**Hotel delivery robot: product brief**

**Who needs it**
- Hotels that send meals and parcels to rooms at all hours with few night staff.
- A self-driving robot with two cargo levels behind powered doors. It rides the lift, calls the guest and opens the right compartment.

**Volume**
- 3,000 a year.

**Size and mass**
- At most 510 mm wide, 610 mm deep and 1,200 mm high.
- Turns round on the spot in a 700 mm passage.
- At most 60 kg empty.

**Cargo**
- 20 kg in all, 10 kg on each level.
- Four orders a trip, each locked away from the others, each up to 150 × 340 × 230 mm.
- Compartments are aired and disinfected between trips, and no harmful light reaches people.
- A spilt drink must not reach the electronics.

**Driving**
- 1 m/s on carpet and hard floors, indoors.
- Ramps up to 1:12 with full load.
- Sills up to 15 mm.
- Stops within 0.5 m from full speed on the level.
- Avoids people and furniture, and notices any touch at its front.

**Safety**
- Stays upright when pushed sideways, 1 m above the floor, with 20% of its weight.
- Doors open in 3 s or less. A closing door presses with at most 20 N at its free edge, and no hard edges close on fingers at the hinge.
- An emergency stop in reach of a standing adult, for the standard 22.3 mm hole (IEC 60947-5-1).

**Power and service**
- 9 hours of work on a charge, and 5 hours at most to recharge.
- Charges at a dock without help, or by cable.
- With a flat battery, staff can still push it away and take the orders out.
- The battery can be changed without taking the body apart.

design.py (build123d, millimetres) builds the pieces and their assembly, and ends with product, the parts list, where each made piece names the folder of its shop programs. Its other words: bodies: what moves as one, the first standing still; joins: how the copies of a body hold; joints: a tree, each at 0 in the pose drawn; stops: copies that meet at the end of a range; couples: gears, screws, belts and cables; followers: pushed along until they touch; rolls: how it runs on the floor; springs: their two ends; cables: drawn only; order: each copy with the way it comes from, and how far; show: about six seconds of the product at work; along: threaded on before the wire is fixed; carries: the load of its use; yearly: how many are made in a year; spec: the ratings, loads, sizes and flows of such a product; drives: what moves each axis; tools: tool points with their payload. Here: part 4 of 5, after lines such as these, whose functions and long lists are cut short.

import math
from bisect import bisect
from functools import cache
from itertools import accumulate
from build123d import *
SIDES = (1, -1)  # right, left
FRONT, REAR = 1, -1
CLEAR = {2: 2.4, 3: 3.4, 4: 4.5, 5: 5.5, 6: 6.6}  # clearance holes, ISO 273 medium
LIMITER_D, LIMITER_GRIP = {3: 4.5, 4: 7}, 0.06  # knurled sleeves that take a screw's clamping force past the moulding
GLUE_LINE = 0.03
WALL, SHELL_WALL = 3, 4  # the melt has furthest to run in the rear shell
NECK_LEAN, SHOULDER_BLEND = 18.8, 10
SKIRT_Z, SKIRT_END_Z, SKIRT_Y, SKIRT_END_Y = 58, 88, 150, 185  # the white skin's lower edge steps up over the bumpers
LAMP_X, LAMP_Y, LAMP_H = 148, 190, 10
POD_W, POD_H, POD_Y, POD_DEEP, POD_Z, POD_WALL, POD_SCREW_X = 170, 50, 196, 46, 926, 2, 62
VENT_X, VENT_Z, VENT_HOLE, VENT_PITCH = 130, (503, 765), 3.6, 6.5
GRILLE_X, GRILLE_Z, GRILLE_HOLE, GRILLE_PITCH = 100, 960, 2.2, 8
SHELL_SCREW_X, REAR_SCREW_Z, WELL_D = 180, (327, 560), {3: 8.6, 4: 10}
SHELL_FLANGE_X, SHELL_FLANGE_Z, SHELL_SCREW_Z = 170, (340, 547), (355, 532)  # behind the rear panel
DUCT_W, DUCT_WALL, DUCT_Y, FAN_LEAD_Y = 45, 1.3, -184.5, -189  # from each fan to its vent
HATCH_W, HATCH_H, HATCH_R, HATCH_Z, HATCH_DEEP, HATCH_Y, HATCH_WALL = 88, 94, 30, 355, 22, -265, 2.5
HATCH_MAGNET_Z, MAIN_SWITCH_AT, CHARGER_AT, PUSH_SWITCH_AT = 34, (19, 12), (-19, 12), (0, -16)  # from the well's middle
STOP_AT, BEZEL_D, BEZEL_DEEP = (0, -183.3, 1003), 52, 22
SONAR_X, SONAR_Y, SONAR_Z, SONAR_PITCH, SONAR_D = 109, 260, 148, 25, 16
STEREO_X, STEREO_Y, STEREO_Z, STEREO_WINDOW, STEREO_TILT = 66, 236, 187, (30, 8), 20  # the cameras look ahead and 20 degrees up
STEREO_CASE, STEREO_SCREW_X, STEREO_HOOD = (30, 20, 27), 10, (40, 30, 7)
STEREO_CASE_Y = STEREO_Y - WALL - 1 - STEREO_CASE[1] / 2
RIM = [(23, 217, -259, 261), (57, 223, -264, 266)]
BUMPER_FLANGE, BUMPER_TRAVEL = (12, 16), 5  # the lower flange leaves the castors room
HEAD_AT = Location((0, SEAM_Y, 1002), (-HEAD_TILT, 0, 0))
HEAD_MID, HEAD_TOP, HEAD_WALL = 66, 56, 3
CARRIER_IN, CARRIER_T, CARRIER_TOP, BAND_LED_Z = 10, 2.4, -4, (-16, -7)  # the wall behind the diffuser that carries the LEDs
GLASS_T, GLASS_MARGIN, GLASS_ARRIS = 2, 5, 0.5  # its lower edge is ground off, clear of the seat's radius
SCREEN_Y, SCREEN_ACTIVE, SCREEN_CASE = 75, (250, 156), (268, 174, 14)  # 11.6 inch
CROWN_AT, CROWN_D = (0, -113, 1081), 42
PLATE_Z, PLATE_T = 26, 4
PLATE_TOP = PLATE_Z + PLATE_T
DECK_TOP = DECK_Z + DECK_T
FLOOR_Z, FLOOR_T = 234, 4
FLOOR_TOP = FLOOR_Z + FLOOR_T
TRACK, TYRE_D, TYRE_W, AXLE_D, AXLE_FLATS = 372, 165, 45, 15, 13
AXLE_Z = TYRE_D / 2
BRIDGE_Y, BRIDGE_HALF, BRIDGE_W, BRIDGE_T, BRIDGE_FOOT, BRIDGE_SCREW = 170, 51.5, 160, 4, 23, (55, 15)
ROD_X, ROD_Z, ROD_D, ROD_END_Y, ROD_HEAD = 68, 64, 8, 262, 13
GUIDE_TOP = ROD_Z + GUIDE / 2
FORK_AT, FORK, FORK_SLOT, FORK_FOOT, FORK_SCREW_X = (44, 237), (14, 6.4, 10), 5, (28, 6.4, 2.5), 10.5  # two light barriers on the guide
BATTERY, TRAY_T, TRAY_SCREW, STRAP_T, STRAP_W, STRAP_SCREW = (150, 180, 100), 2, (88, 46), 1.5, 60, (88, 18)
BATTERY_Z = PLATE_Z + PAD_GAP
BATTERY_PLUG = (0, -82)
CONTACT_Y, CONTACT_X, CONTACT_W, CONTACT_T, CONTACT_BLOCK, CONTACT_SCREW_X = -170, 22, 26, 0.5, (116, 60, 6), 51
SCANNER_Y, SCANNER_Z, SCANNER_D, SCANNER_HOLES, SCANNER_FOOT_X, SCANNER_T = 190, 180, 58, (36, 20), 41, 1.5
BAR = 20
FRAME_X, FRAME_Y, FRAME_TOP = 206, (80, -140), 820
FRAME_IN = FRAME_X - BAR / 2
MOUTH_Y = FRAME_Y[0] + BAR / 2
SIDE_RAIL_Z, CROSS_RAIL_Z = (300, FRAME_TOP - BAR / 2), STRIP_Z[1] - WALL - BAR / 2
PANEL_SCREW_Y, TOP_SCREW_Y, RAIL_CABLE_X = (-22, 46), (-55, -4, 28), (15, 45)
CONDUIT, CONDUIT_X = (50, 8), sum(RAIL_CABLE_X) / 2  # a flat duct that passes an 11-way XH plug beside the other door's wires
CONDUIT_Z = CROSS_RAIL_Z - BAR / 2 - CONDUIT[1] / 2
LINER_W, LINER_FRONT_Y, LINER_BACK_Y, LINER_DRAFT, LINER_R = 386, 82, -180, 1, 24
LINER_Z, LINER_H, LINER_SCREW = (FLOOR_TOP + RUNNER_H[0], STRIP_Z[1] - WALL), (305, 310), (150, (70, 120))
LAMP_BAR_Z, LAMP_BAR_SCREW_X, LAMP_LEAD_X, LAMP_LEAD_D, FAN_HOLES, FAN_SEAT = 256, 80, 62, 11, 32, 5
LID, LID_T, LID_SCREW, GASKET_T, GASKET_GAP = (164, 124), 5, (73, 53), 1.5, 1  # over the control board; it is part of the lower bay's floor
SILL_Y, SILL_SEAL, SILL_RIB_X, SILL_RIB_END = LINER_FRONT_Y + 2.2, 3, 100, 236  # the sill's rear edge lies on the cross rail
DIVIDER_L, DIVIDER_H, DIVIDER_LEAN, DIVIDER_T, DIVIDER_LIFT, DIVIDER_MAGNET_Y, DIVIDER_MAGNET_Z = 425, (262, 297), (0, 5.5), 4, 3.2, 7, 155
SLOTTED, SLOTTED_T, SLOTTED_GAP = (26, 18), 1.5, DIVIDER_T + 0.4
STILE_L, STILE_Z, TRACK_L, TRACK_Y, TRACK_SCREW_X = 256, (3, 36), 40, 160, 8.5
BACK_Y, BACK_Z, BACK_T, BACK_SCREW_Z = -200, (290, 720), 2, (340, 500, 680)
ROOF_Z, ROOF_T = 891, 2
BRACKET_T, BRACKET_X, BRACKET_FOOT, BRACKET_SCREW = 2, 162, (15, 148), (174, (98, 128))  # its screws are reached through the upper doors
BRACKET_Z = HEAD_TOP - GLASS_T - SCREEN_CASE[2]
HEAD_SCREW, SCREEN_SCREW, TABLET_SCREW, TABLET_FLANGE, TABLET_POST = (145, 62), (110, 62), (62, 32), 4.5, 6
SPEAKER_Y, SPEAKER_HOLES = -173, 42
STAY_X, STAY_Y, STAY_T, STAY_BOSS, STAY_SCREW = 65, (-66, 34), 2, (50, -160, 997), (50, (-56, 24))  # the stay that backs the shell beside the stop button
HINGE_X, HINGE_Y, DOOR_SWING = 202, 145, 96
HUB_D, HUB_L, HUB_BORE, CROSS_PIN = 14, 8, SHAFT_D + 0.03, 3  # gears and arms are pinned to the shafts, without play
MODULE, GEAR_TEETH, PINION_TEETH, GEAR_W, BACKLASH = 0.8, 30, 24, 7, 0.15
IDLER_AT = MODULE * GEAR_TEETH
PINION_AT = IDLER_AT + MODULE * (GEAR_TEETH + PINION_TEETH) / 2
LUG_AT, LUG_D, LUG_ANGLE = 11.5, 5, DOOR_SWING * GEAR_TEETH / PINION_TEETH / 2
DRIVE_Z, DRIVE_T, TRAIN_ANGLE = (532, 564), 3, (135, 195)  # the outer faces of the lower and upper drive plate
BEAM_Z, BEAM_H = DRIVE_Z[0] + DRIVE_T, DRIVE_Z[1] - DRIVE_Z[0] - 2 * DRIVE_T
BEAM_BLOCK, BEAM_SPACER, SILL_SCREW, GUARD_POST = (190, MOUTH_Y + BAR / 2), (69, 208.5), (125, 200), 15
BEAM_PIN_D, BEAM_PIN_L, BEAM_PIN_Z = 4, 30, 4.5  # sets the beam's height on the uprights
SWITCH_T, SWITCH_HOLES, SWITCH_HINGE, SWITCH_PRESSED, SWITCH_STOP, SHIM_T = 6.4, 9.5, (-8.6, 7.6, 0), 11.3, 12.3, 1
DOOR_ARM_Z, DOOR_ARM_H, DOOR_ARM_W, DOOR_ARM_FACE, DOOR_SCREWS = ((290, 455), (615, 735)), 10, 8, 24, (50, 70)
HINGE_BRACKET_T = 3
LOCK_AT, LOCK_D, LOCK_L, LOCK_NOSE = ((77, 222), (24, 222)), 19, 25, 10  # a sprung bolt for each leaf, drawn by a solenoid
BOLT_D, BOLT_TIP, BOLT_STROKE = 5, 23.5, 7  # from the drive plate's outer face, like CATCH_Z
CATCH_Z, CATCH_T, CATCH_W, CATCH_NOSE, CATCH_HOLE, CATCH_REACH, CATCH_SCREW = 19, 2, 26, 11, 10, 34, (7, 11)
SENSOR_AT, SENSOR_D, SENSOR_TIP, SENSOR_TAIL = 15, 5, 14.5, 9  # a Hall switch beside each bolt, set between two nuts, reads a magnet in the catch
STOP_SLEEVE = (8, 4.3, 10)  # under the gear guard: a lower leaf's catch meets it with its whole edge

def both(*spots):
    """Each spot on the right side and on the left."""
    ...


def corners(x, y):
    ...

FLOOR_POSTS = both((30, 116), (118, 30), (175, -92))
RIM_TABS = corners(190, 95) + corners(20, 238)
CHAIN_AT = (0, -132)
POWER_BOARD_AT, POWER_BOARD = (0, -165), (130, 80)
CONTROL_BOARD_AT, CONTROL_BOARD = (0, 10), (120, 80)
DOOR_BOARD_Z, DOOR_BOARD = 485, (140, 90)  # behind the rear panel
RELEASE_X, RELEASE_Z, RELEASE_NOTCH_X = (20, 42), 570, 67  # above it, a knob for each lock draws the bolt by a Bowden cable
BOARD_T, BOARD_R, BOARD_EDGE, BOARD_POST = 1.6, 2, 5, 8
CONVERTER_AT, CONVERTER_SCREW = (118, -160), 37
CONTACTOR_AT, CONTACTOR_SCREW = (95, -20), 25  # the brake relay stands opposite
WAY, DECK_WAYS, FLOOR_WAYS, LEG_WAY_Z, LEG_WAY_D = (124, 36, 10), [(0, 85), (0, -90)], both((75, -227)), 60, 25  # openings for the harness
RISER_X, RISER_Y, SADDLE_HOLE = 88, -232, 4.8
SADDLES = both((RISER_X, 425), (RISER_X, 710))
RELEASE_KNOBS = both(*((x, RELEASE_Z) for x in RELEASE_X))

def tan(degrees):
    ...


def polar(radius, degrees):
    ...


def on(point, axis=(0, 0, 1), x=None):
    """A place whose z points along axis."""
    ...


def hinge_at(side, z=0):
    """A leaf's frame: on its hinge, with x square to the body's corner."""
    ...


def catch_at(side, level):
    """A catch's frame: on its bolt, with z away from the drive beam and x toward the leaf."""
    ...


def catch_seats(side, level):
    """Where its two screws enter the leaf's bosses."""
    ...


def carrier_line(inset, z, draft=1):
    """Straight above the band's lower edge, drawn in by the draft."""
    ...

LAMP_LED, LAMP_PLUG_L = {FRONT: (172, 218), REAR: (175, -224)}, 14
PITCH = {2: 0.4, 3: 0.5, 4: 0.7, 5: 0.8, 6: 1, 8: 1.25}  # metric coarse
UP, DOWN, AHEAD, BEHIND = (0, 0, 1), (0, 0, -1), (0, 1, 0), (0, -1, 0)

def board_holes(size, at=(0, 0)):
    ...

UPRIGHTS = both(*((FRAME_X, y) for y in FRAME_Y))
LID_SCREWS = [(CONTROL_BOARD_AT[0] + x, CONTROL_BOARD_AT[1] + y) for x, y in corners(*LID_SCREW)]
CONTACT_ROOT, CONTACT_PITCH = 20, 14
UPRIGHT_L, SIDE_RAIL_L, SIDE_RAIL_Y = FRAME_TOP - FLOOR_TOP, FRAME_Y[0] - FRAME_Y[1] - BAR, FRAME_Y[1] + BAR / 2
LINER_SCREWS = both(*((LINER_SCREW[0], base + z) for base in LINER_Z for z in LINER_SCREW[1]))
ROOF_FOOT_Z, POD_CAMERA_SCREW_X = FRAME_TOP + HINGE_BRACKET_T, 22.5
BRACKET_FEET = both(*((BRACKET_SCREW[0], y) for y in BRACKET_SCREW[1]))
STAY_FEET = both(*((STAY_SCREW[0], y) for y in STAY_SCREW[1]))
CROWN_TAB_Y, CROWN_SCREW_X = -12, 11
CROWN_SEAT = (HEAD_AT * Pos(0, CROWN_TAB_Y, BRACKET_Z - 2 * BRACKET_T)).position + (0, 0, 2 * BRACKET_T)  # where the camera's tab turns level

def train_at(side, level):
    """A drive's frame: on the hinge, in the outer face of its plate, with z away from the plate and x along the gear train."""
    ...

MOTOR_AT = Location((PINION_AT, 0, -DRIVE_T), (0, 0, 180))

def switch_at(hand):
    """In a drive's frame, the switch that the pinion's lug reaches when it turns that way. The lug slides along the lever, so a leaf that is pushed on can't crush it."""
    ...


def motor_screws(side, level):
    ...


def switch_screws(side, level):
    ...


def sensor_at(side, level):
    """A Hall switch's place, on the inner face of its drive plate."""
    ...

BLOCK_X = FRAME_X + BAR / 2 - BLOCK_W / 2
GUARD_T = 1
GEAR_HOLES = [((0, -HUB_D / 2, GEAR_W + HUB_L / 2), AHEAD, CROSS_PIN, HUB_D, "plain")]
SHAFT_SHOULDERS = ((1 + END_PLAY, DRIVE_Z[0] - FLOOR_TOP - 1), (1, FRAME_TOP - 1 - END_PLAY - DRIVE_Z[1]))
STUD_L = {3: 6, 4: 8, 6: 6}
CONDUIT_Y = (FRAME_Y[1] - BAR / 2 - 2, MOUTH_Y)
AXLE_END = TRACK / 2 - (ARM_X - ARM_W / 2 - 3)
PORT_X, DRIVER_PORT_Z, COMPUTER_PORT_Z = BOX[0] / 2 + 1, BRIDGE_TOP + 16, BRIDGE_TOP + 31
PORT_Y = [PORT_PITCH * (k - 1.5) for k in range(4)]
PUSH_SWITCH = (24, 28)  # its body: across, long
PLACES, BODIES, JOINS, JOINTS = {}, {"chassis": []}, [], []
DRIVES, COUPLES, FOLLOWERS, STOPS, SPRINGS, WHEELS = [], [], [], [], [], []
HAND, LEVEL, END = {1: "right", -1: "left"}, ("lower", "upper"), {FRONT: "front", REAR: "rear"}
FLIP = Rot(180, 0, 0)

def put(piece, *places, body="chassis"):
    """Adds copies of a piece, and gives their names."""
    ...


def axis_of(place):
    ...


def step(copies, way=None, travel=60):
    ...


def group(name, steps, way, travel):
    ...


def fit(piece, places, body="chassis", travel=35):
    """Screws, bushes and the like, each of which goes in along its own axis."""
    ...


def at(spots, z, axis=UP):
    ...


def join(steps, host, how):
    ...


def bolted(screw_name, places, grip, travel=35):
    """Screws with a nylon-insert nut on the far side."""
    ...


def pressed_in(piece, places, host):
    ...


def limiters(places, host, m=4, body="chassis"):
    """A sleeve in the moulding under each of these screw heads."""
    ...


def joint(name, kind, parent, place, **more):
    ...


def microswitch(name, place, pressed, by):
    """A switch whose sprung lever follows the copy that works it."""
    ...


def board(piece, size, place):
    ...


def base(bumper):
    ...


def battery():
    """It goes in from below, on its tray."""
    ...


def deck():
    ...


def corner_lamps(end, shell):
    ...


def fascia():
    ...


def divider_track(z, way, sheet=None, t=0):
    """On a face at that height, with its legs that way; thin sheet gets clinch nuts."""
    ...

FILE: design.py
def frame():
    floor = put("Cargo floor", Pos(0, 0, FLOOR_Z))
    steps = step(floor) + fit("Edge guard", at(FLOOR_WAYS, FLOOR_Z)) + join(fit("Door bush", at(both((HINGE_X, HINGE_Y)), FLOOR_TOP)), floor, "press")
    steps += fit("Front upright", at(UPRIGHTS[:2], FLOOR_TOP)) + fit("Rear upright", at(UPRIGHTS[2:], FLOOR_TOP)) + fit("Countersunk screw M5x16", at(UPRIGHTS, FLOOR_Z, DOWN))
    for side in SIDES:
        steps += step(put("Side rail", *(on((side * FRAME_X, SIDE_RAIL_Y, z), AHEAD) for z in SIDE_RAIL_Z)), (side, 0, 0))
    steps += fit("Screw M5x30", [on((x, y + e * BAR / 2, z), (0, e, 0)) for (x, y), e in zip(UPRIGHTS, (FRONT, FRONT, REAR, REAR)) for z in SIDE_RAIL_Z])
    steps += step(put("Cross rail", *(on((-FRAME_IN, y, CROSS_RAIL_Z), (1, 0, 0)) for y in FRAME_Y)), UP, 280)
    steps += fit("Screw M5x30", [on((s * (FRAME_X + BAR / 2), y, CROSS_RAIL_Z), (s, 0, 0)) for s in SIDES for y in FRAME_Y])
    ducts = step(put("Conduit", *(on((x, CONDUIT_Y[0], CONDUIT_Z), AHEAD) for x, in both((CONDUIT_X,)))), DOWN)
    steps += join(join(ducts, ["Cross rail-1"], "glue"), ["Cross rail-2"], "glue") + join(fit("Floor kerb", [Pos(0, 0, FLOOR_TOP)]), floor, "glue")
    lid = put("Floor lid", Pos(*CONTROL_BOARD_AT, FLOOR_TOP + GASKET_GAP))
    cover = fit("Lid gasket", at([CONTROL_BOARD_AT], FLOOR_TOP)) + step(lid, UP) + fit("Countersunk screw M3x10", at(LID_SCREWS, FLOOR_TOP + GASKET_GAP + LID_T))
    return group("frame", steps + divider_track(FLOOR_TOP, UP), UP, 100) + fit("Countersunk screw M5x16", at(FLOOR_POSTS, FLOOR_TOP)) + cover


def door_name(side, level):
    return f"{LEVEL[level]} {HAND[side]} door"


def shaft_at(side, level):
    return on((side * HINGE_X, HINGE_Y, DRIVE_Z[level]), (DOWN, UP)[level], (-side, 1, 0))


def gear_at(side, level):
    return shaft_at(side, level) * Pos(0, 0, SHAFT_SHOULDERS[level][0])


def hinge_shaft(side, level, wheel):
    door = door_name(side, level)
    shaft = put(f"{LEVEL[level].title()} door shaft", shaft_at(side, level), body=door)
    steps = step(shaft)
    for z, way in zip(DOOR_ARM_Z[level], (DOWN, UP)):
        hub = hinge_at(side, z) * Rot(90 - side * 90, 0, 0)
        arm = put("Door arm", hub * Pos(0, 0, -DOOR_ARM_H / 2), body=door)
        pin = step(put("Spring pin", hub * on((-HUB_D / 2, 0, 0), (1, 0, 0)), body=door), (-side, -1, 0), 20)
        steps += step(arm, way, 110) + join(join(pin, arm, "press"), shaft, "press")
    mouth = gear_at(side, level) * on(*GEAR_HOLES[0][:2])
    pin = step(put("Spring pin", mouth, body=door), axis_of(mouth * FLIP), 20)
    steps += step([wheel], (UP, DOWN)[level], 25) + join(join(pin, [wheel], "press"), shaft, "press")
    return group(f"{door} shaft", steps, UP, 60)


def drive_plate_with_motors(level, gears):
    out, inward = (DOWN, UP)[level], (UP, DOWN)[level]
    plate = put(f"{LEVEL[level].title()} drive plate", Location((0, 0, BEAM_Z + level * BEAM_H), (0, 180 - level * 180, 0)))
    steps = step(plate) + join(fit("Door bush", [train_at(side, level) for side in SIDES]), plate, "press")
    for side, wheel in zip(SIDES, gears):
        door, train = door_name(side, level), train_at(side, level)
        opens = -side * out[2]  # the way the pinion turns, in the drive's frame
        lug, idler_at = train * Location((PINION_AT, 0, 0), (0, 0, -opens * LUG_ANGLE)), train * Pos(IDLER_AT, 0, 0)
        motor = put("Door motor", train * MOTOR_AT) + put("Door motor shaft", lug * Pos(0, 0, -DRIVE_T), body=door + " pinion")
        pinion = put("Door pinion", lug * Pos(0, 0, 1), body=door + " pinion")
        idler = put("Idler gear", idler_at * Location((0, 0, 0.1), (0, 0, 180 / GEAR_TEETH)), body=door + " idler")
        sleeve, ring = (put(piece, lug * Pos(0, 0, 1), body=door + " pinion") for piece in ("Clutch sleeve", "Tolerance ring"))
        steps += step(motor, inward) + fit("Countersunk screw M3x6", motor_screws(side, level))
        clutch = step(sleeve) + join(step(ring, out, 20), sleeve, "press") + join(step(pinion, out, 20), ring, "press")  # it slips under overload
        steps += group(door + " clutch", clutch, out, 20)
        JOINS.append([*sleeve, motor[1], "glue"])  # the flat drives it; retaining compound keeps it on
        steps += step(idler, out, 20) + bolted("Idler screw", [idler_at], DRIVE_T)
        steps += step(put("Switch shim", *(train * Pos(0, 0, -(SWITCH_T + SHIM_T) / 2) * switch_at(hand) * Pos(0, 0, -SHIM_T / 2) for hand in SIDES)), out, 20)
        for hand, end in ((-opens, "closing"), (opens, "opening")):  # each trips some 12 degrees before the end, and slows the leaf
            steps += step(microswitch(f"{door} {end} switch", train * switch_at(hand), end == "closing", pinion), out, 20)
        lock = catch_at(side, level) * Pos(0, 0, -CATCH_Z - DRIVE_T)
        solenoid = put("Lock solenoid", lock) + put("Lock bolt", lock, body=door + " bolt")
        steps += fit("Screw M2x10", switch_screws(side, level)) + step(solenoid, inward) + fit("Solenoid nut", [lock * Pos(0, 0, DRIVE_T)])
        steps += step(put("Door sensor", sensor_at(side, level)), inward) + fit("Sensor nut", [sensor_at(side, level) * face for face in (FLIP, Pos(0, 0, DRIVE_T))])
        joint(door + " bolt", "slide", "chassis", lock * FLIP, range=[0, BOLT_STROKE])
        DRIVES.append({"joint": door + " bolt", "by": solenoid, "rated": 1.5, "peak": 4, "speed": 150, "brake": False})
        for name, place, more in ((door, train, {"range": [0, DOOR_SWING], "after": {door + " bolt": BOLT_STROKE}}), (door + " idler", idler_at, {}), (door + " pinion", lug, {})):
            joint(name, "hinge", "chassis", on(place.position, (0, 0, -side)), **more)
        COUPLES.extend([{"follows": door + " idler", "drive": door, "ratio": -1, "between": [*idler, wheel]},
                        {"follows": door + " pinion", "drive": door + " idler", "ratio": -GEAR_TEETH / PINION_TEETH, "between": pinion + idler}])
        DRIVES.append({"joint": door, "by": motor, "rated": 1.1, "peak": 1.45, "speed": 48, "brake": True})  # no brake, but a worm that locks itself
    return steps


def door_drives():
    gears = [[put("Door gear", gear_at(side, level), body=door_name(side, level))[0] for side in SIDES] for level in (0, 1)]
    beam = drive_plate_with_motors(0, gears[0])
    beam += step(put("Beam block", *(Location((s * BLOCK_X, BEAM_BLOCK[1], BEAM_Z), (0, 0, 90 - s * 90)) for s in SIDES)), UP) + fit("Screw M4x10", at(both(BEAM_BLOCK), DRIVE_Z[0], DOWN))
    beam += fit("Beam spacer", at(both(BEAM_SPACER), BEAM_Z)) + fit("Standoff M4x15", at(both(BEAM_SPACER), DRIVE_Z[0], DOWN))
    beam += group("upper drives", drive_plate_with_motors(1, gears[1]), UP, 60) + fit("Screw M4x10", at(both(BEAM_BLOCK, BEAM_SPACER), DRIVE_Z[1]))
    guard_z = DRIVE_Z[0] - GUARD_POST - GUARD_T
    shafts = [[s for side, wheel in zip(SIDES, gears[level]) for s in hinge_shaft(side, level, wheel)] for level in (0, 1)]
    steps = shafts[0] + [{"group": "drive beam", "steps": beam}, {"put": ["@drive beam"], "path": [[0, 0, 20], [0, 200, 0]]}]
    for k, (x,) in enumerate(both((FRAME_X,)), 1):
        pin = step(put("Beam pin", on((x, MOUTH_Y - BAR, BEAM_Z + BEAM_PIN_Z), AHEAD)), BEHIND, 35)
        steps += join(join(pin, [f"Front upright-{k}"], "press"), [f"Beam block-{k}"], "press")
        steps += fit("Screw M5x30", [on((x, MOUTH_Y - BAR, BEAM_Z + BEAM_H / 2), BEHIND)])
    guard = put("Gear guard", Pos(0, 0, guard_z))
    steps += [{"group": "gear guard", "steps": step(guard) + divider_track(guard_z, DOWN, guard, GUARD_T)}, {"put": ["@gear guard"], "path": [[0, 0, -45], [0, 160, 0]]}]
    steps += fit("Stop sleeve", at(both(BEAM_SPACER), guard_z, DOWN)) + fit("Screw M4x16", at(both(BEAM_SPACER), guard_z - STOP_SLEEVE[2], DOWN))
    strip = put("Door strip", Location())
    heads = at(both(SILL_SCREW), DRIVE_Z[1] + WALL)
    steps += shafts[1] + [{"group": "strip", "steps": step(strip) + limiters(heads, strip, 3)}, {"put": ["@strip"], "path": [[0, 0, 25], [0, 200, 0]]}] + fit("Screw M3x6", heads)
    steps += join(fit("Sill seal", [Pos(0, SILL_Y, LINER_Z[1])]), strip, "glue")
    for side in SIDES:
        bracket = put("Hinge bracket", Location((side * HINGE_X, HINGE_Y, FRAME_TOP + (side < 0) * HINGE_BRACKET_T), (0, 90 - side * 90, 0)))
        steps += group(f"{HAND[side]} hinge bracket", step(bracket) + join(fit("Door bush", at([(side * HINGE_X, HINGE_Y)], FRAME_TOP, DOWN)), bracket, "press"), UP, 30)
    return steps


def top_plate():
    pod, behind = on((0, POD_Y, POD_Z), AHEAD), on((0, POD_Y - ROOF_T, POD_Z), BEHIND)
    plate = put("Top plate", Pos(0, 0, ROOF_Z))
    steps = step(plate) + pressed_in("Clinch nut M4", at(STAY_FEET, ROOF_Z, DOWN), plate)
    steps += fit("Shell stay", [Pos(0, 0, ROOF_Z + ROOF_T)]) + fit("Screw M4x6", at(STAY_FEET, ROOF_Z + ROOF_T + STAY_T))
    steps += fit("Depth camera", [pod]) + fit("Screw M3x6", [behind * Pos(x, 0, 0) for x, in both((POD_CAMERA_SCREW_X,))])
    steps += fit("Sensor pod", [pod]) + fit("Tapping screw 2.9x9.5", [behind * Pos(x, 0, 0) for x, in both((POD_SCREW_X,))])
    return group("top plate", steps + divider_track(ROOF_Z, DOWN, plate, ROOF_T), UP, 60) + fit("Screw M4x16", at(both(*((FRAME_X, y) for y in TOP_SCREW_Y)), ROOF_FOOT_Z + ROOF_T))


def side_panels():
    steps = []
    for side in SIDES:
        panel, screws = put(f"{HAND[side].title()} panel", Location()), [on((side * FRAME_IN, y, z), (-side, 0, 0)) for y in PANEL_SCREW_Y for z in SIDE_RAIL_Z]
        steps += group(f"{HAND[side]} panel", step(panel) + pressed_in("Insert M3", [p * Pos(0, 0, -BAR) for p in screws], panel), (side, 0, 0), 80)  # melted in
        steps += fit("Screw M3x25", screws)
    return steps


ANTENNA, ANTENNA_AT = (14, 60, 1), (166, SCREEN_Y, HEAD_TOP - GLASS_T - HEAD_WALL + 0.5)


def head():
    out, inward = axis_of(HEAD_AT), axis_of(HEAD_AT * FLIP)
    under = lambda spots, z: [HEAD_AT * Pos(x, SCREEN_Y + y, z) * FLIP for x, y in spots]
    low, camera = BRACKET_Z - BRACKET_T, Pos(0, CROWN_AT[1], CROWN_SEAT.Z)
    cover, glass, band = put("Head cover", HEAD_AT), put("Screen glass", HEAD_AT), put("Light band", HEAD_AT)
    JOINS.append([*glass, *cover, "glue"])
    sheet = put("Screen bracket", HEAD_AT * Pos(0, 0, low))
    bracket = step(sheet) + pressed_in("Clinch nut M4", at(BRACKET_FEET, ROOF_Z + ROOF_T + BRACKET_T), sheet)
    bracket += join(step(put("Clinch standoff M3", *under(corners(*TABLET_SCREW), BRACKET_Z)), out, 10), sheet, "press")
    bracket += fit("Ceiling camera", [camera]) + fit("Screw M3x6", [camera * Pos(x, 0, -BRACKET_T) * FLIP for x, in both((CROWN_SCREW_X,))])
    bracket += fit("Screen computer", under([(0, 0)], BRACKET_Z - TABLET_POST)) + fit("Screw M3x8", under(corners(*TABLET_SCREW), BRACKET_Z - TABLET_POST - TABLET_FLANGE))
    steps = step(cover) + step(glass + put("Display", HEAD_AT * Pos(0, SCREEN_Y, BRACKET_Z)), out) + join(fit("Crown window", [Pos(CROWN_AT)]), cover, "glue")
    JOINS.append([*band, *cover, "glue"])
    steps += group("light band", step(band) + join(step(put("Band LEDs", HEAD_AT), out), band, "glue"), inward, 60)
    steps += join(fit("Antenna", [HEAD_AT * Pos(p) * FLIP for p in both(ANTENNA_AT)]), cover, "glue") + group("screen bracket", bracket, inward, 100)
    steps += fit("Tapping screw 3.5x13", under(corners(*HEAD_SCREW), low)) + fit("Screw M3x6", under(corners(*SCREEN_SCREW), low))
    return group("head", steps, UP, 220) + fit("Screw M4x6", at(BRACKET_FEET, ROOF_Z, DOWN))  # with the upper leaves swung open


def dividers():
    """Each stands in its tracks until the liner slides over it from behind."""
    steps = []
    for level, z in enumerate(LINER_Z):
        name, place = f"{LEVEL[level]} divider", on((-DIVIDER_T / 2, LINER_BACK_Y + WALL, z + DIVIDER_LIFT), (1, 0, 0))
        edge = Location((0, LINER_BACK_Y + WALL + DIVIDER_L, z + DIVIDER_LIFT), (DIVIDER_LEAN[level], 0, 180))
        sheet, stile = put(name.capitalize(), place, body=name), put("Divider stile", edge * Pos(0, -SLOTTED_T, STILE_Z[level]), body=name)
        bonded = fit("Magnet", [place * Pos(DIVIDER_MAGNET_Y, DIVIDER_MAGNET_Z, 0.5)], name) + step(stile, AHEAD)
        steps += group(name, step(sheet) + join(bonded, sheet, "glue"), AHEAD, 450)
        joint(name, "slide", "chassis", on(place.position, AHEAD), range=[0, 400], comes_out=True, after={door_name(s, level): DOOR_SWING for s in SIDES})
    return steps


def leaves():
    steps = []
    for level in (0, 1):
        for side in SIDES:
            door = door_name(side, level)
            skin, catch = put(door.capitalize(), hinge_at(side), body=door), put("Door catch", catch_at(side, level), body=door)
            bonded = join(fit("Catch magnet", [catch_at(side, level) * Pos(SENSOR_AT, 0, -0.5)], door), catch, "glue")
            leaf = step(skin) + group(door + " catch", step(catch) + bonded, (-side, -1, 0), 30)
            leaf += join(step(put(f"{LEVEL[level].title()} {HAND[side]} finger guard", Location(), body=door), (-side, 0, 0), 15), skin, "glue")
            if side > 0:
                leaf += join(step(put(f"{LEVEL[level].title()} door brush", Location(), body=door), (-1, 0, 0)), skin, "glue")
            leaf += fit("Tapping screw 3.5x9.5", [seat * Pos(0, 0, CATCH_T) for seat in catch_seats(side, level)], door, 15)
            steps += group(door, leaf, (side, 1, 0), 120)
            steps[-1]["aside"] = {BODIES[door + " bolt"][0]: [0, 0, (1 - 2 * level) * BOLT_STROKE]}  # the bolt is held in meanwhile
            steps += fit("Tapping screw 3.5x16", [hinge_at(side) * on((DOOR_ARM_FACE - DOOR_ARM_W, side * y, z), (-1, 0, 0)) for y in DOOR_SCREWS for z in DOOR_ARM_Z[level]], door)
    return steps


REED = (24, 14, 5)  # the reed lies level, along the magnet's axis and 12.5 from it: 4.5 mT
DOOR_BOARD_AT = on((0, BACK_Y, DOOR_BOARD_Z), BEHIND, (-1, 0, 0))  # the doors' sockets are at the top


def liners():
    steps = []
    for level, z in enumerate(LINER_Z):
        liner = put(f"{LEVEL[level].title()} liner", Pos(0, 0, z))
        lamp = on((0, LINER_BACK_Y + WALL, z + LAMP_BAR_Z), AHEAD)
        own = step(liner) + fit("UV lamp", [lamp]) + fit("Tapping screw 2.9x16", [lamp * Pos(x, 0, 10) for x, in both((LAMP_BAR_SCREW_X,))])
        own += join(fit("Divider sensor", [on((0, LINER_BACK_Y, z + DIVIDER_LIFT + DIVIDER_MAGNET_Z), BEHIND)]), liner, "glue")
        for side in SIDES:
            name, fan = f"{LEVEL[level]} {HAND[side]} fan", on((side * VENT_X, LINER_BACK_Y - FAN_SEAT - 10, VENT_Z[level]), AHEAD)
            own += step(put("Fan frame", fan) + put("Fan rotor", fan, body=name), BEHIND) + fit("Tapping screw 2.9x16", [fan * Pos(s * FAN_HOLES / 2, s * FAN_HOLES / 2, 0) * FLIP for s in SIDES])
            own += join(fit("Fan collar", [on((side * VENT_X, LINER_BACK_Y, VENT_Z[level]), BEHIND)]), liner, "glue")
            joint(name, "hinge", "chassis", fan)
        steps += group(f"{LEVEL[level]} liner", own, BEHIND, 500)
    sheet, in_front = put("Back plate", on((0, BACK_Y + BACK_T, 0), BEHIND)), lambda spots: [on((x, BACK_Y + BACK_T, z), AHEAD) for x, z in spots]
    flanges = [on((s * (FRAME_IN - BACK_T), FRAME_Y[1], z), (-s, 0, 0)) for s in SIDES for z in BACK_SCREW_Z]
    plate = step(sheet) + pressed_in("Clinch nut M4", flanges + in_front(both(*((SHELL_SCREW_X, z) for z in SHELL_SCREW_Z + REAR_SCREW_Z))), sheet)
    plate += pressed_in("Clinch nut M3", in_front(board_holes(DOOR_BOARD, (0, DOOR_BOARD_Z))), sheet)
    plate += join(fit("Wire saddle", [on((x, BACK_Y, z), BEHIND) for x, z in SADDLES]), sheet, "snap") + board("Door board", DOOR_BOARD, DOOR_BOARD_AT)
    plate += bolted("Release knob", [on((x, BACK_Y, z), BEHIND) for x, z in RELEASE_KNOBS], BACK_T)
    steps += group("back plate", plate, BEHIND, 120) + fit("Screw M4x25", [on((s * (FRAME_X + BAR / 2), FRAME_Y[1], z), (s, 0, 0)) for s in SIDES for z in BACK_SCREW_Z])
    return steps + fit("Tapping screw 3.5x13", [on((x, BACK_Y, z), BEHIND) for x, z in LINER_SCREWS])


STOP_SEAT = on(STOP_AT, (0, *polar(-1, -NECK_LEAN))) * Pos(0, 0, -BEZEL_DEEP)


def rear_shell():
    """It goes on before the head and the rear panel, so its screws and leads are reached from above and behind."""
    shell = put("Rear shell", Location())
    out, inward = axis_of(STOP_SEAT), axis_of(STOP_SEAT * FLIP)
    steps = step(shell) + join(fit("Stop bezel", [STOP_SEAT * Pos(0, 0, BEZEL_DEEP)]), shell, "glue")
    steps += step(put("Stop body", STOP_SEAT) + put("Stop head", STOP_SEAT, body="stop button"), out) + step(put("Stop nut", STOP_SEAT * Pos(0, 0, -8)), inward) + step(put("Stop contacts", STOP_SEAT), inward)
    joint("stop button", "slide", "chassis", STOP_SEAT * FLIP, range=[0, 5])  # it latches, and is turned to let go
    speakers = [on((x, SPEAKER_Y, GRILLE_Z), BEHIND) for x, in both((GRILLE_X,))]
    steps += step(put("Speaker", *speakers), AHEAD) + fit("Tapping screw 2.9x8", [p * Pos(u, v, -1) * FLIP for p in speakers for u, v in corners(SPEAKER_HOLES / 2, SPEAKER_HOLES / 2)])
    heads = [on((x, BACK_Y - WALL, z), BEHIND) for z in SHELL_SCREW_Z for x, in both((SHELL_SCREW_X,))]
    steps = group("rear shell", steps + limiters(heads, shell), BEHIND, 300) + fit("Flanged screw M4x10", heads)
    return steps + fit("Tapping screw 3.5x13", [on(p, AHEAD) * Pos(0, 0, STAY_T) for p in both(STAY_BOSS)])


def rear_panel():
    """Four screws open the way to the power board, the door board, their fuses and plugs, and the locks' release knobs."""
    shell, well = put("Rear panel", Location()), on((0, HATCH_Y + HATCH_DEEP, HATCH_Z), BEHIND)
    steps = step(shell) + corner_lamps(REAR, shell)
    steps += join(fit("Main switch", [well * Pos(*MAIN_SWITCH_AT)]), shell, "snap") + fit("Charging socket", [well * Pos(*CHARGER_AT)]) + fit("Socket nut", [well * Pos(*CHARGER_AT, -WALL) * FLIP])
    steps += step(put("Brake release switch", well * Pos(*PUSH_SWITCH_AT)), AHEAD) + fit("Brake release nut", [well * Pos(*PUSH_SWITCH_AT)])
    seats = [well * Pos(0, s * HATCH_MAGNET_Z, GLUE_LINE) for s in SIDES]
    fixed = join(fit("Magnet", [p * Pos(0, 0, -3) for p in seats]), shell, "glue")
    heads = [on((x, BACK_Y - WALL, z), BEHIND) for z in REAR_SCREW_Z for x, in both((SHELL_SCREW_X,))]
    steps = group("rear panel", steps + fixed + limiters(heads, shell), BEHIND, 100) + fit("Flanged screw M4x10", heads, travel=60)
    cover = put("Service cover", well * Pos(0, 0, HATCH_DEEP))
    magnets = put("Magnet", *seats)
    JOINS.extend([a, b, "magnet"] for a, b in zip(magnets, fixed[0]["put"]))
    return steps + group("service cover", step(cover) + join(step(magnets, AHEAD, 10), cover, "glue"), BEHIND, 40)


def rim_and_bumpers(bumper):
    rods = both((ROD_X,))
    joint("bumper", "slide", "chassis", on((0, ROD_END_Y, ROD_Z), BEHIND), range=[0, BUMPER_TRAVEL])  # struck at a corner it swings about the far rod
    steps = []
    for name, moulding, body, way, travel, screw_name, heads in (
            ("rim", put("Base rim", Location()), "chassis", DOWN, 80, "Flanged screw M4x8", at(RIM_TABS, RIM[0][0], DOWN)),
            ("front bumper", bumper, "bumper", AHEAD, 150, "Flanged screw M4x10", [on((x, ROD_END_Y + WALL, ROD_Z), AHEAD) for x, in rods]),
            ("rear bumper", put("Rear bumper", Location()), "chassis", BEHIND, 150, "Flanged screw M4x10", [on((x, -ROD_END_Y - WALL, ROD_Z), BEHIND) for x, in rods])):
        steps += group(name, step(moulding) + limiters(heads, moulding, body=body), way, travel) + fit(screw_name, heads, body)
    return steps


# Machine screws in or next to plastic have a nylon patch, since liquid threadlocker cracks it. The others have a nylon-insert nut, or go in with threadlocker.
FRONT_BUMPER = put("Front bumper", Location(), body="bumper")
ORDER = (base(FRONT_BUMPER) + deck() + frame() + fascia() + door_drives() + top_plate() + side_panels() + dividers() + leaves() + liners()
         + rear_shell() + head() + battery() + rear_panel() + rim_and_bumpers(FRONT_BUMPER))


# ---------------------------------------------------------------- The harness

# Where each keyed socket stands on its board
POWER_SOCKETS = {"battery": (40, 28), "contactor": (-16, 28), "wheel driver": (-36, 28), "sense": (-8, -4), "dock": (-18, -30), "charger": (-36, -30),
                 "main switch": (36, -30), "right converter": (56, 0), "left converter": (-56, 0)}
CONTROL_SOCKETS = {"supply": (-52, 0), "coil": (52, -8), "brake": (-50, -13), "computer": (0, 32), "door board": (34, -32), "stop": (21, -32), "head": (8, -32), "band": (-3, -32),
                   "sense": (-16, -32), "wheel driver": (-33, -32),
                   **{f"{HAND[s]} {name}": (s * x, y) for s in SIDES for name, x, y in (("front lamp", 44, 32), ("sonar", 30, 32), ("bumper", 16, 32), ("rear lamp", 46, -32))}}
DOOR_SOCKETS = {"supply": (-62, 8), "bus": (-56, -14), "upper lamp": (-26, 37), "lower lamp": (-11, 37), "upper divider": (24, 37), "lower divider": (12, 37),
                **{door_name(s, level): (-s * RAIL_CABLE_X[level], -37) for s in SIDES for level in (0, 1)},
                **{f"{LEVEL[level]} {HAND[s]} fan": (-s * (50, 40)[level], 37) for s in SIDES for level in (0, 1)}}
SHEATH, SIGNAL, PLUS, MINUS = "black rubber", "grey rubber", "red rubber", "black rubber"
BEND = 3.05  # radius, in diameters

XH_PITCH = 2.5
# Where cables run upright
FRONT_DROP_Y, SENSOR_DROP_Y, REAR_DROP_Y, HATCH_RISER_Y, LOOP_Y = 97, 76, -99, -222, -244
LANE_X, LANE_PITCH, SLACK_Z = 114, 7, 428  # the lanes leave 38 for a plug at each end of the units on the bridges
TABLET_PORT_Z, RISER_PITCH = BRACKET_Z - TABLET_POST - 11, 8


def cable(d, finish, *points):
    """A cable along straight runs, with every corner rounded."""
    points = [Vector(p) for p in points]
    ways = [(b - a).normalized() for a, b in zip(points, points[1:])]
    through = [(points[0], ways[0])]
    for corner, before, after in zip(points[1:], ways, ways[1:]):
        reach = BEND * d * tan(before.get_angle(after) / 2)
        through += [(corner - before * reach, before), (corner + after * reach, after)]
    return {"d": d, "finish": finish, "through": [["chassis", [round(v, 3) for v in p], [round(v, 4) for v in way]] for p, way in [*through, (points[-1], ways[-1])]]}


def point(place, *local):
    return (place * Pos(*local)).position


def rise(board, spot, z, aside=0.0):
    """From a socket on the deck up to the height at which its cable runs."""
    return [(board[0] + spot[0] + aside, board[1] + spot[1], high) for high in (DECK_TOP + BOARD_POST + BOARD_T, z)]


def from_power(name, z, aside=0.0):
    return rise(POWER_BOARD_AT, POWER_SOCKETS[name], z, aside)


def from_control(name, z):
    return rise(CONTROL_BOARD_AT, CONTROL_SOCKETS[name], z)


def from_doors(name, y, aside=0.0):
    x, _, z = point(DOOR_BOARD_AT, *DOOR_SOCKETS[name])
    return [(x + aside, back, z) for back in (BACK_Y - BOARD_POST - BOARD_T, y)]


def dogleg(points, y, z):
    """On from the last point, level as far as y, then upright to z."""
    x, _, level = points[-1]
    return [*points, (x, y, level), (x, y, z)]


def drop(points, end, side, k, level):
    """On down through the deck, out along that level, and round into the k-th socket at one side of the unit on the front or rear bridge."""
    y, z = (FRONT_DROP_Y, COMPUTER_PORT_Z) if end == FRONT else (REAR_DROP_Y, DRIVER_PORT_Z)
    lane, port_y = side * (LANE_X + LANE_PITCH * k), end * (BRIDGE_Y + PORT_Y[k])
    return [*dogleg(points, y, level), (lane, y, level), (lane, port_y, z), (side * PORT_X, port_y, z)]


def riser(x, z, over=15):
    """Up behind the cargo space, to under the head."""
    return [(x, RISER_Y, z), (x, RISER_Y, FRAME_TOP), (x, BACK_Y + 2, ROOF_Z - 21), (x, BACK_Y + 2, ROOF_Z + over)]


def head_loop(start_x, x, y):
    """Slack on the top plate, so that the head is plugged in while it is held 200 above its place."""
    return [(start_x, y, ROOF_Z + 15), (x, y, ROOF_Z + 22), (x, -75, ROOF_Z + 22)]


def to_screen_computer(x):
    return [point(HEAD_AT, x, y, TABLET_PORT_Z) for y in (SCREEN_Y - 90, SCREEN_Y - 40)]


def power_cables():
    (plug_x, plug_y), plug_z, terminal_z = BATTERY_PLUG, BATTERY_Z + BATTERY[2] + 4, DECK_TOP + 18
    converter_x, converter_y = CONVERTER_AT
    # The battery is plugged in outside the robot; its 350 of slack then lies on top of it
    yield cable(6, SHEATH, *dogleg(from_power("battery", 198), plug_y, plug_z + 16), (-66, plug_y, plug_z + 16), (-66, -42, plug_z + 16), (70, -42, plug_z),
                (70, plug_y, plug_z), (plug_x + 12, plug_y, plug_z))
    yield cable(6, SHEATH, *from_power("contactor", 228), (*CONTACTOR_AT, 228), (*CONTACTOR_AT, DECK_TOP + 40))
    yield cable(6, SHEATH, *drop(from_power("wheel driver", 198), REAR, -1, 1, 127))
    relay = (-CONTACTOR_AT[0], CONTACTOR_AT[1])
    yield cable(6, SHEATH, *drop([(*relay, DECK_TOP + 40), (*relay, 228), (-54, -70, 220)], REAR, -1, 2, 135))
    # The leads of the rear panel hang in loops, so that it comes 200 away before anything is unplugged
    yield cable(4, SHEATH, *dogleg(from_power("charger", 200), HATCH_RISER_Y, 260), (-46, HATCH_RISER_Y, SLACK_Z),
                *dogleg([(CHARGER_AT[0], HATCH_Y + HATCH_DEEP + 18, HATCH_Z + CHARGER_AT[1])], BACK_Y - 7, SLACK_Z)[::-1])
    yield cable(6, SHEATH, *((relay[0] - 10, relay[1], z) for z in (DECK_TOP + 40, 224)), (-112, HATCH_RISER_Y, 216), (-112, HATCH_RISER_Y, 400), (-66, HATCH_RISER_Y, 400),
                *((x, RISER_Y, z) for x, z in ((-66, 275), (0, 275), (0, HATCH_Z + PUSH_SWITCH_AT[1] - PUSH_SWITCH[0] / 2))))
    yield cable(4, SHEATH, *from_control("supply", 198), (-converter_x - 33, converter_y, 198), (-converter_x - 33, converter_y, terminal_z))
    yield cable(4, SHEATH, *dogleg(from_doors("supply", RISER_Y)[:1], RISER_Y, 198), (converter_x + 33, converter_y, 198), (converter_x + 33, converter_y, terminal_z))
    yield cable(4, SHEATH, *from_control("head", 220), *riser(RISER_X, 220), *head_loop(RISER_X, 36, 70), *to_screen_computer(36))
    yield cable(3, "steel", (CHAIN_AT[0], CHAIN_AT[1] + 12, PLATE_Z - 0.8), (CHAIN_AT[0], CHAIN_AT[1] + 12, 1.6), (CHAIN_AT[0], CHAIN_AT[1] - 8, 1.6))
    for s, colour in zip(SIDES, (PLUS, MINUS)):
        bolt, axle = (s * (CONTACT_X - CONTACT_PITCH / 2), CONTACT_Y + CONTACT_ROOT), (s * (TRACK / 2 - AXLE_END + 8), 0, AXLE_Z)
        yield cable(4, SHEATH, *from_power(f"{HAND[s]} converter", 200), (s * (converter_x - 33), converter_y, 200), (s * (converter_x - 33), converter_y, terminal_z))
        yield cable(3, colour, *from_power("dock", 208, 2 * s), (2 * s, REAR_DROP_Y, 208), (2 * s, REAR_DROP_Y, LEG_WAY_Z), (*bolt, LEG_WAY_Z), (*bolt, PLATE_TOP + 11.5))
        tab = (MAIN_SWITCH_AT[0] + 1.4 * s, HATCH_Y + HATCH_DEEP + 25, HATCH_Z + MAIN_SWITCH_AT[1] + 3.5 * s)
        yield cable(2.5, PLUS, *dogleg(from_power("main switch", 200, 2 * s), HATCH_RISER_Y, SLACK_Z + 2 * s), *dogleg([tab], BACK_Y - 6, SLACK_Z + 2 * s)[::-1])
        port = (-BRIDGE_Y - PORT_Y[0], DRIVER_PORT_Z)
        hub = cable(6, SHEATH, axle, (s * 87, 0, AXLE_Z), (s * 87, -84, 108), (s * (LANE_X + 12), *port), (s * PORT_X, *port))
        for held in hub["through"][:3]:  # it swings with the arm, and flexes along the battery's side
            held[0] = f"{HAND[s]} suspension"
        yield hub


def base_signals():
    yield cable(3, SIGNAL, *drop([*from_control("wheel driver", 192), (-26, -60, 192)], REAR, -1, 3, 119))
    yield cable(3, SIGNAL, *from_control("sense", 200), *from_power("sense", 200)[::-1])
    for s, name in zip(SIDES, ("coil", "brake")):
        yield cable(3, SIGNAL, *from_control(name, 190), (s * (CONTACTOR_AT[0] - 18), CONTACTOR_AT[1] + 10, 190))
    yield cable(3, SIGNAL, *from_control("door board", 213), *dogleg(from_doors("bus", RISER_Y)[:1], RISER_Y, 213)[::-1])
    yield cable(4, SHEATH, *drop(from_control("computer", 200), FRONT, 1, 2, 131))
    yield cable(4, SIGNAL, *drop([(10, SCANNER_Y - 27.2, SCANNER_Z + 10)], FRONT, 1, 1, 138))
    for s in SIDES:
        hand, lead_z = HAND[s], SKIRT_END_Z + LAMP_H + 1 + LAMP_PLUG_L
        front, rear = ((s * x, y) for x, y in LAMP_LED.values())
        fork = (s * (FORK_AT[0] + FORK_SLOT), FORK_AT[1])
        yield cable(3, SIGNAL, *drop([(s * (STEREO_X - STEREO_SCREW_X), STEREO_CASE_Y - STEREO_CASE[1] / 2, DECK_TOP + 9)], FRONT, s, 0, 145))
        yield cable(3, SIGNAL, *dogleg(from_control(f"{hand} sonar", 196), SENSOR_DROP_Y, SONAR_Z), (s * SONAR_X, 200, SONAR_Z), (s * SONAR_X, SONAR_Y - 19, SONAR_Z))
        yield cable(2.5, SIGNAL, *dogleg(from_control(f"{hand} bumper", 196), SENSOR_DROP_Y, 148), (*fork, 148), (*fork, GUIDE_TOP + FORK[2]))
        yield cable(2.5, SIGNAL, *dogleg(from_control(f"{hand} front lamp", 196), SENSOR_DROP_Y, 150), (*front, 150), (*front, lead_z))
        yield cable(2.5, SIGNAL, *from_control(f"{hand} rear lamp", 207), (s * 150, HATCH_RISER_Y, 207), (s * 150, HATCH_RISER_Y, 180), (s * 40, RISER_Y, 180),
                    (s * 40, RISER_Y, 145), (*rear, 145), (*rear, lead_z))


def door_cables(side, level):
    """One loom to one plug: two wires to the motor, a pair to each limit switch and to the lock, and the Hall switch's lead."""
    train, z = train_at(side, level), CONDUIT_Z

    def forward(pin, aside, y):
        x = side * (RAIL_CABLE_X[level] + aside)
        return [*from_doors(door_name(side, level), RISER_Y + 6, side * XH_PITCH * (5.5 - pin)), (x, RISER_Y + 6, z), (x, y, z)]

    terminals = sorted(([point(train * MOTOR_AT, x, 8 * s, -12.5) for x in (-80, -70.5)] for s in SIDES), key=lambda ends: ends[0].Y)
    for k, (colour, ends) in enumerate(zip((PLUS, MINUS), terminals)):
        detour = [] if level else [(side * (62 - 4 * k), 174, ends[0].Z), (side * (98 - 3 * k), 200, ends[0].Z), (side * (98 - 3 * k), ends[0].Y, ends[0].Z)]
        yield cable(1.6, colour, *forward(1 + k, 7 - 1.7 * k, (140, 100)[level] + 8 * k), *detour, *ends)
    tips = sorted((point(train * switch_at(hand), 0.8, -7.5, hand * 1.6) for hand in SIDES), key=lambda tip: tip.Y)
    for k, tip in enumerate(tips):
        run = DRIVE_Z[level] + (-12, 9.5)[level]
        entry = Vector(side * (62 - 6 * k), tip.Y + 14, run) if level else Vector(side * (44 - 12 * k), 172 + 8 * k, run)
        over = Vector(tip.X, tip.Y, run)
        yield cable(2.4, SIGNAL, *forward(3.5 + 2 * k, 3 - 2.6 * k, (160, 112)[level] + 10 * k), entry, over - (over - entry).normalized() * 7, tip)
    tail, turn = (point(sensor_at(side, level), 0, 0, -SENSOR_TAIL - more) for more in (0, 11))
    yield cable(2.2, SIGNAL, *forward(7, -2.2, 150), (side * (40, 43)[level], 186, turn.Z), (side * (92, 40)[level], 196, turn.Z), turn, tail)
    (x, y), lead_z = LOCK_AT[level], BEAM_Z + (8, 18)[level]
    yield cable(2.2, SHEATH, *forward(9.5, -4.6, 186), (side * (30, 3)[level], 204, lead_z), (side * (45, 3)[level], y, lead_z), (side * (x - LOCK_D / 2), y, lead_z))


def release_cable(side, level):
    """From its knob through the duct to the solenoid's tail."""
    (x, y), knob, lane = LOCK_AT[level], RELEASE_X[level], CONDUIT_X + (-1, 2)[level]
    tail = point(catch_at(side, level), 0, 0, -CATCH_Z - DRIVE_T - LOCK_L).Z
    run = tail + (9, -9)[level]
    between = [(lane, 120, CONDUIT_Z), (x, 160, run)] if level else [(lane, 100, CONDUIT_Z), (lane + 8, 134, run)]
    way = [(knob, BACK_Y + 10, RELEASE_Z), (knob, BACK_Y + 18, RELEASE_Z), (lane, CONDUIT_Y[0] - 6, CONDUIT_Z), *between, (x, y, run), (x, y, tail)]
    return cable(2, "steel", *((side * u, v, w) for u, v, w in way))


def liner_cables(level):
    """The upper ones rise behind the doors' looms; the lower ones go round the board's edges."""
    name, lamp_z, reed_z = LEVEL[level], LINER_Z[level] + LAMP_BAR_Z, LINER_Z[level] + DIVIDER_LIFT + DIVIDER_MAGNET_Z

    def along(socket, z, y=(RISER_Y + 8, LOOP_Y)[level]):
        points = from_doors(f"{name} {socket}", y)
        return [*points, (*points[-1][:2], z)]

    if level:
        lamp = [*along("lamp", lamp_z - 32), (LAMP_LEAD_X, BACK_Y - 5, lamp_z)]
    else:
        lamp = [*along("lamp", CONDUIT_Z - 32, RISER_Y - 4), *((LAMP_LEAD_X, y, z) for y, z in ((RISER_Y - 4, CONDUIT_Z), (FAN_LEAD_Y, CONDUIT_Z), (FAN_LEAD_Y, lamp_z)))]
    yield cable(3, SHEATH, *lamp, (LAMP_LEAD_X, LINER_BACK_Y + WALL, lamp_z))
    yield cable(2.5, SIGNAL, *along("divider", reed_z + (24, -32)[level]), (0, BACK_Y - 10, reed_z), (0, LINER_BACK_Y - REED[2], reed_z))
    for s in SIDES:
        lead = along(f"{HAND[s]} fan", VENT_Z[level] - 32) if level else [*from_doors(f"{name} {HAND[s]} fan", RISER_Y + 8), (s * (VENT_X - 46), RISER_Y + 8, VENT_Z[level] - 32)]
        yield cable(2.5, SHEATH, *lead, *((s * (VENT_X - x), FAN_LEAD_Y, VENT_Z[level]) for x in (46, 20)))
        yield release_cable(s, level)


def head_cables():
    def from_computer(x, k):
        return drop([(x, 0, 226)], FRONT, -1, k, 145 - 7 * k)[:0:-1]

    port_z, camera_z = TABLET_PORT_Z, CROWN_SEAT.Z + 7
    strip = carrier_line(CARRIER_IN - 1.3, BAND_LED_Z[1]) @ 0.41
    yield cable(4, SIGNAL, *from_computer(-10, 3), *riser(RISER_PITCH - RISER_X, 226), (0, -70, ROOF_Z + 15), (0, POD_Y - 30, POD_Z), (0, POD_Y, POD_Z))
    yield cable(4, SIGNAL, *from_computer(-28, 2), *riser(-RISER_X, 226), *head_loop(-RISER_X, -36, 70), *to_screen_computer(-36))
    yield cable(3, SIGNAL, *from_computer(-35, 1), *riser(-RISER_X - RISER_PITCH, 226), *head_loop(-RISER_X - RISER_PITCH, -28, 78), (-50, CROWN_AT[1], camera_z), (-16, CROWN_AT[1], camera_z))
    yield cable(4, "yellow rubber", *from_control("stop", 220), *riser(RISER_X + RISER_PITCH, 220, 25), (12, -110, ROOF_Z + 25), *(point(STOP_SEAT, 5, 0, z) for z in (-72, -47)))
    yield cable(2.5, SHEATH, *from_control("band", 220), *riser(RISER_X - RISER_PITCH, 220), *head_loop(RISER_X - RISER_PITCH, 42, 64),
                *(point(HEAD_AT, strip + way) for way in ((-32, 30, 11), (0, 0, 11), (0, 0, 0))))
    yield cable(3, SIGNAL, *(point(HEAD_AT, x, SCREEN_Y, z) for x, z in ((100, BRACKET_Z), (100, port_z), (56, port_z))))
    for s in SIDES:
        x, y, z = ANTENNA_AT
        for lead, colour in zip(SIDES, (PLUS, MINUS)):
            tag, socket = s * GRILLE_X + 5 * lead, s * 48 + 1.5 * lead
            yield cable(1.6, colour, *((tag, SPEAKER_Y + back, GRILLE_Z) for back in (33, 50)), *head_loop(tag, socket, 56 + 2 * lead), *to_screen_computer(socket))
        yield cable(1.4, SHEATH, *(point(HEAD_AT, s * u, y + v, w) for u, v, w in ((x, -25, z - 1), (x, -25, z - 6.5), (x, -53, z - 6.5), (x, -53, port_z), (70, -30, port_z), (56, -30, port_z))))


CABLES = [*power_cables(), *base_signals(), *head_cables(),
          *(c for level in (0, 1) for cables in (door_cables(1, level), door_cables(-1, level), liner_cables(level)) for c in cables)]

# ---------------------------------------------------------------- Pieces

WHITE, BLACK, ZINC, ALUMINIUM, STAINLESS = "#e9e9ec paint", "#1b1c1f plastic", "zinc steel", "aluminium", "stainless steel"
HUB_MOTOR = "brushless hub motor 6.5 inch, 48 V 150 W, 5 N m, with 6002 bearings, Hall sensors, 4096 count encoder and solid tyre"
CASTOR = "swivel castor, top plate 55 x 55, 75 x 24 polyurethane, 50 kg"
BUFFER = "rubber stop buffer 20 x 30 M6, one stud"
CUSHION = "rubber stop buffer 20 x 25, one stud M6 x 18"
SCANNER = "laser scanner 270 degrees, 25 m, 5 V 2 W"
SCREEN = "11.6 inch touch display 1280 x 800, 12 V 6 W, with bonded cover glass"
FAN = "brushless fan 4010, 24 V 1 W"
WORM_MOTOR = "self-locking worm gear motor 4632-370, 24 V 4 W, 10 rpm, 1 N m"
LOCK = "tubular solenoid bolt 19 x 25, 24 V 4 W, sprung out, stroke 7, nose M10 x 1 with nut, tail for a release cable"
MICROSWITCH = "lever microswitch, SS size, 30 V 0.1 A, gold contacts"
HALL = "Hall switch in an M5 barrel with two nuts, 24 V, NPN, switches at 25 mT"
BRUSH = "self-adhesive pile seal 3.5 x 3.5, black, cut to length"
FINGER_GUARD = "self-adhesive finger guard lip 23 x 3, white EPDM, 50 Shore A, cut to length"
STOP = "latching emergency stop button for a 22 mm hole, low head, 2 NC, 24 V 3 A"
SOCKET = "charging socket M16 with nut, 2 poles, 60 V 7 A"
BRAKE_RELEASE = "rotary switch M16 with nut, 2 positions, 5 poles, 60 V 10 A"


def made(folder, material, finish, **more):
    return {"folder": folder, "material": material, "finish": finish, **more}


def unit(name, material, finish, grams, **more):
    return {"bought": name, "material": material, "finish": finish, "grams": grams, **more}


def thread(d, start, length, pitch=None, male=False):
    return {"male": male, "d": d, "pitch": pitch or PITCH[d], "from": list(start), "to": [*start[:2], start[2] + length]}


def taps(spots):
    return [thread(3, (x, y, 0), 6) for x, y in spots]


def bought_standoff(m, length):
    return unit(f"hexagon standoff M{m} x {length}, male-female, brass", "brass", "brass", round(0.02 * m * m * length, 1),
                threads=[thread(m, (0, 0, 0), -STUD_L[m], male=True), thread(m, (0, 0, length), -min(length - 2, 10))])


def flanged_screw(length):
    return unit(f"flanged button head screw ISO 7380-2 M4 x {length}, with nylon patch", "steel", "blackened steel", round(0.65 + 0.09 * length, 1), threads=[thread(4, (0, 0, 0), -length, male=True)])


def bought_limiter(m, grams):
    return unit(f"knurled compression limiter {CLEAR[m]} x {LIMITER_D[m]} x {WALL}, brass", "brass", "brass", grams)


PIECES = {
    "Rear shell": made("rear_shell", "ABS", WHITE),
    "Rear panel": made("rear_panel", "ABS", WHITE),
    "Right panel": made("right_panel", "ABS", WHITE),
    "Left panel": made("left_panel", "ABS", WHITE),
    "Fascia": made("fascia", "ABS", WHITE),
    "Head cover": made("head_cover", "PC-ABS", WHITE),
    "Lower right door": made("lower_right_door", "ASA", WHITE),
    "Lower left door": made("lower_left_door", "ASA", WHITE),
    "Upper right door": made("upper_right_door", "ASA", WHITE),
    "Upper left door": made("upper_left_door", "ASA", WHITE),
    "Door strip": made("door_strip", "ASA", BLACK),
    "Light band": made("light_band", "PC", "#a49cba plastic"),
    "Sensor pod": made("sensor_pod", "PC", BLACK),
    "Crown window": made("crown_window", "PC", BLACK),
    "Base rim": made("base_rim", "ABS", BLACK),
    "Front bumper": made("front_bumper", "ABS", BLACK),
    "Rear bumper": made("rear_bumper", "ABS", BLACK),
    "Front lamp guide": made("front_lamp_guide", "acrylic", "#2b2d66 plastic"),
    "Rear lamp guide": made("rear_lamp_guide", "acrylic", "#2b2d66 plastic"),
    "Service cover": made("service_cover", "ABS", WHITE),
    "Stop bezel": made("stop_bezel", "ABS", "#c0866c plastic"),
    "Lower liner": made("lower_liner", "ASA", "light grey plastic"),
    "Upper liner": made("upper_liner", "ASA", "light grey plastic"),
    "Lower divider": made("lower_divider", "ASA", "light grey plastic"),
    "Upper divider": made("upper_divider", "ASA", "light grey plastic"),
    "Divider stile": made("divider_stile", "aluminium 6063-T6", ALUMINIUM),
    "Divider track": made("divider_track", "aluminium 6063-T6", ALUMINIUM),
    "Bottom plate": made("bottom_plate", "mild steel S235", "black paint"),
    "Castor bridge": made("castor_bridge", "mild steel S235", ZINC),
    "Bumper bridge": made("bumper_bridge", "mild steel S235", ZINC),
    "Deck": made("deck", "aluminium 5052-H32", ALUMINIUM),
    "Cargo floor": made("cargo_floor", "aluminium 5052-H32", WHITE),
    "Floor lid": made("floor_lid", "aluminium 5052-H32", ALUMINIUM),
    "Lid gasket": made("lid_gasket", "foam", "dark grey foam"),
    "Floor kerb": made("floor_kerb", "silicone", "grey rubber"),
    "Deck post": made("deck_post", "aluminium 6061-T6", ALUMINIUM),
    "Floor post": made("floor_post", "aluminium 6061-T6", ALUMINIUM),
    "Castor strut": made("castor_strut", "aluminium 6061-T6", ALUMINIUM),
    "Beam spacer": made("beam_spacer", "aluminium 6061-T6", ALUMINIUM),
    "Swing arm": made("swing_arm", "aluminium 6061-T6", ALUMINIUM),
    "Axle cap": made("axle_cap", "mild steel S235", ZINC),
    "Outrigger": made("outrigger", "aluminium 6061-T6", ALUMINIUM),
    "Pivot clevis": made("pivot_clevis", "mild steel S235", ZINC),
    "Pivot pin": made("pivot_pin", "stainless steel 303", STAINLESS),
    "Bumper rod": made("bumper_rod", "stainless steel 304", STAINLESS),
    "Bumper spring": made("bumper_spring", "stainless steel 304", STAINLESS),
    "Bumper post": made("bumper_post", "aluminium 6061-T6", ALUMINIUM),
    "Bumper guide": made("bumper_guide", "acetal (POM)", "white plastic"),
    "Battery tray": made("battery_tray", "steel DC01", ZINC),
    "Battery strap": made("battery_strap", "steel DC01", ZINC),
    "Battery pad": made("battery_pad", "foam", "dark grey foam"),
    "Fan collar": made("fan_collar", "foam", "dark grey foam"),
    "Contact block": made("contact_block", "acetal (POM)", "black plastic"),
    "Charging contact": made("charging_contact", "phosphor bronze", "nickel", flexible=True),
    "Scanner bracket": made("scanner_bracket", "steel DC01", ZINC),
    "Power board": made("power_board", "FR4", "green plastic"),
    "Control board": made("control_board", "FR4", "green plastic"),
    "Door board": made("door_board", "FR4", "green plastic"),
    "Front upright": made("front_upright", "aluminium 6063-T6", ALUMINIUM),
    "Rear upright": made("rear_upright", "aluminium 6063-T6", ALUMINIUM),
    "Side rail": made("side_rail", "aluminium 6063-T6", ALUMINIUM),
    "Cross rail": made("cross_rail", "aluminium 6063-T6", ALUMINIUM),
    "Back plate": made("back_plate", "steel DC01", ZINC),
    "Top plate": made("top_plate", "aluminium 5052-H32", ALUMINIUM),
    "Shell stay": made("shell_stay", "aluminium 5052-H32", ALUMINIUM),
    "Hinge bracket": made("hinge_bracket", "mild steel S235", ZINC),
    "Screen bracket": made("screen_bracket", "steel DC01", ZINC),
    "Lower drive plate": made("lower_drive_plate", "mild steel S235", ZINC),
    "Upper drive plate": made("upper_drive_plate", "mild steel S235", ZINC),
    "Beam block": made("beam_block", "aluminium 6061-T6", ALUMINIUM),
    "Gear guard": made("gear_guard", "aluminium 5052-H32", "black paint"),
    "Door gear": made("door_gear", "sintered steel", "steel"),
    "Idler gear": made("idler_gear", "sintered steel", "steel"),
    "Door pinion": made("door_pinion", "sintered steel", "steel"),
    "Clutch sleeve": made("clutch_sleeve", "sintered stainless steel", STAINLESS),
    "Lower door shaft": made("lower_door_shaft", "stainless steel 303", STAINLESS),
    "Upper door shaft": made("upper_door_shaft", "stainless steel 303", STAINLESS),
    "Door arm": made("door_arm", "aluminium 6061-T6", ALUMINIUM),
    "Door catch": made("door_catch", "stainless steel 304", STAINLESS),
    "Switch shim": made("switch_shim", "acetal (POM)", "white plastic"),
    "Screw M3x6": {"bought": "ISO7380 M3x6"},
    "Screw M3x8": {"bought": "ISO7380 M3x8"},
    "Screw M3x12": {"bought": "ISO7380 M3x12"},
    "Screw M3x25": {"bought": "ISO7380 M3x25"},
    "Screw M4x6": {"bought": "ISO7380 M4x6"},
    "Screw M4x10": {"bought": "ISO7380 M4x10"},
    "Screw M4x16": {"bought": "ISO7380 M4x16"},
    "Screw M4x25": {"bought": "ISO7380 M4x25"},
    "Screw M5x12": {"bought": "ISO7380 M5x12"},
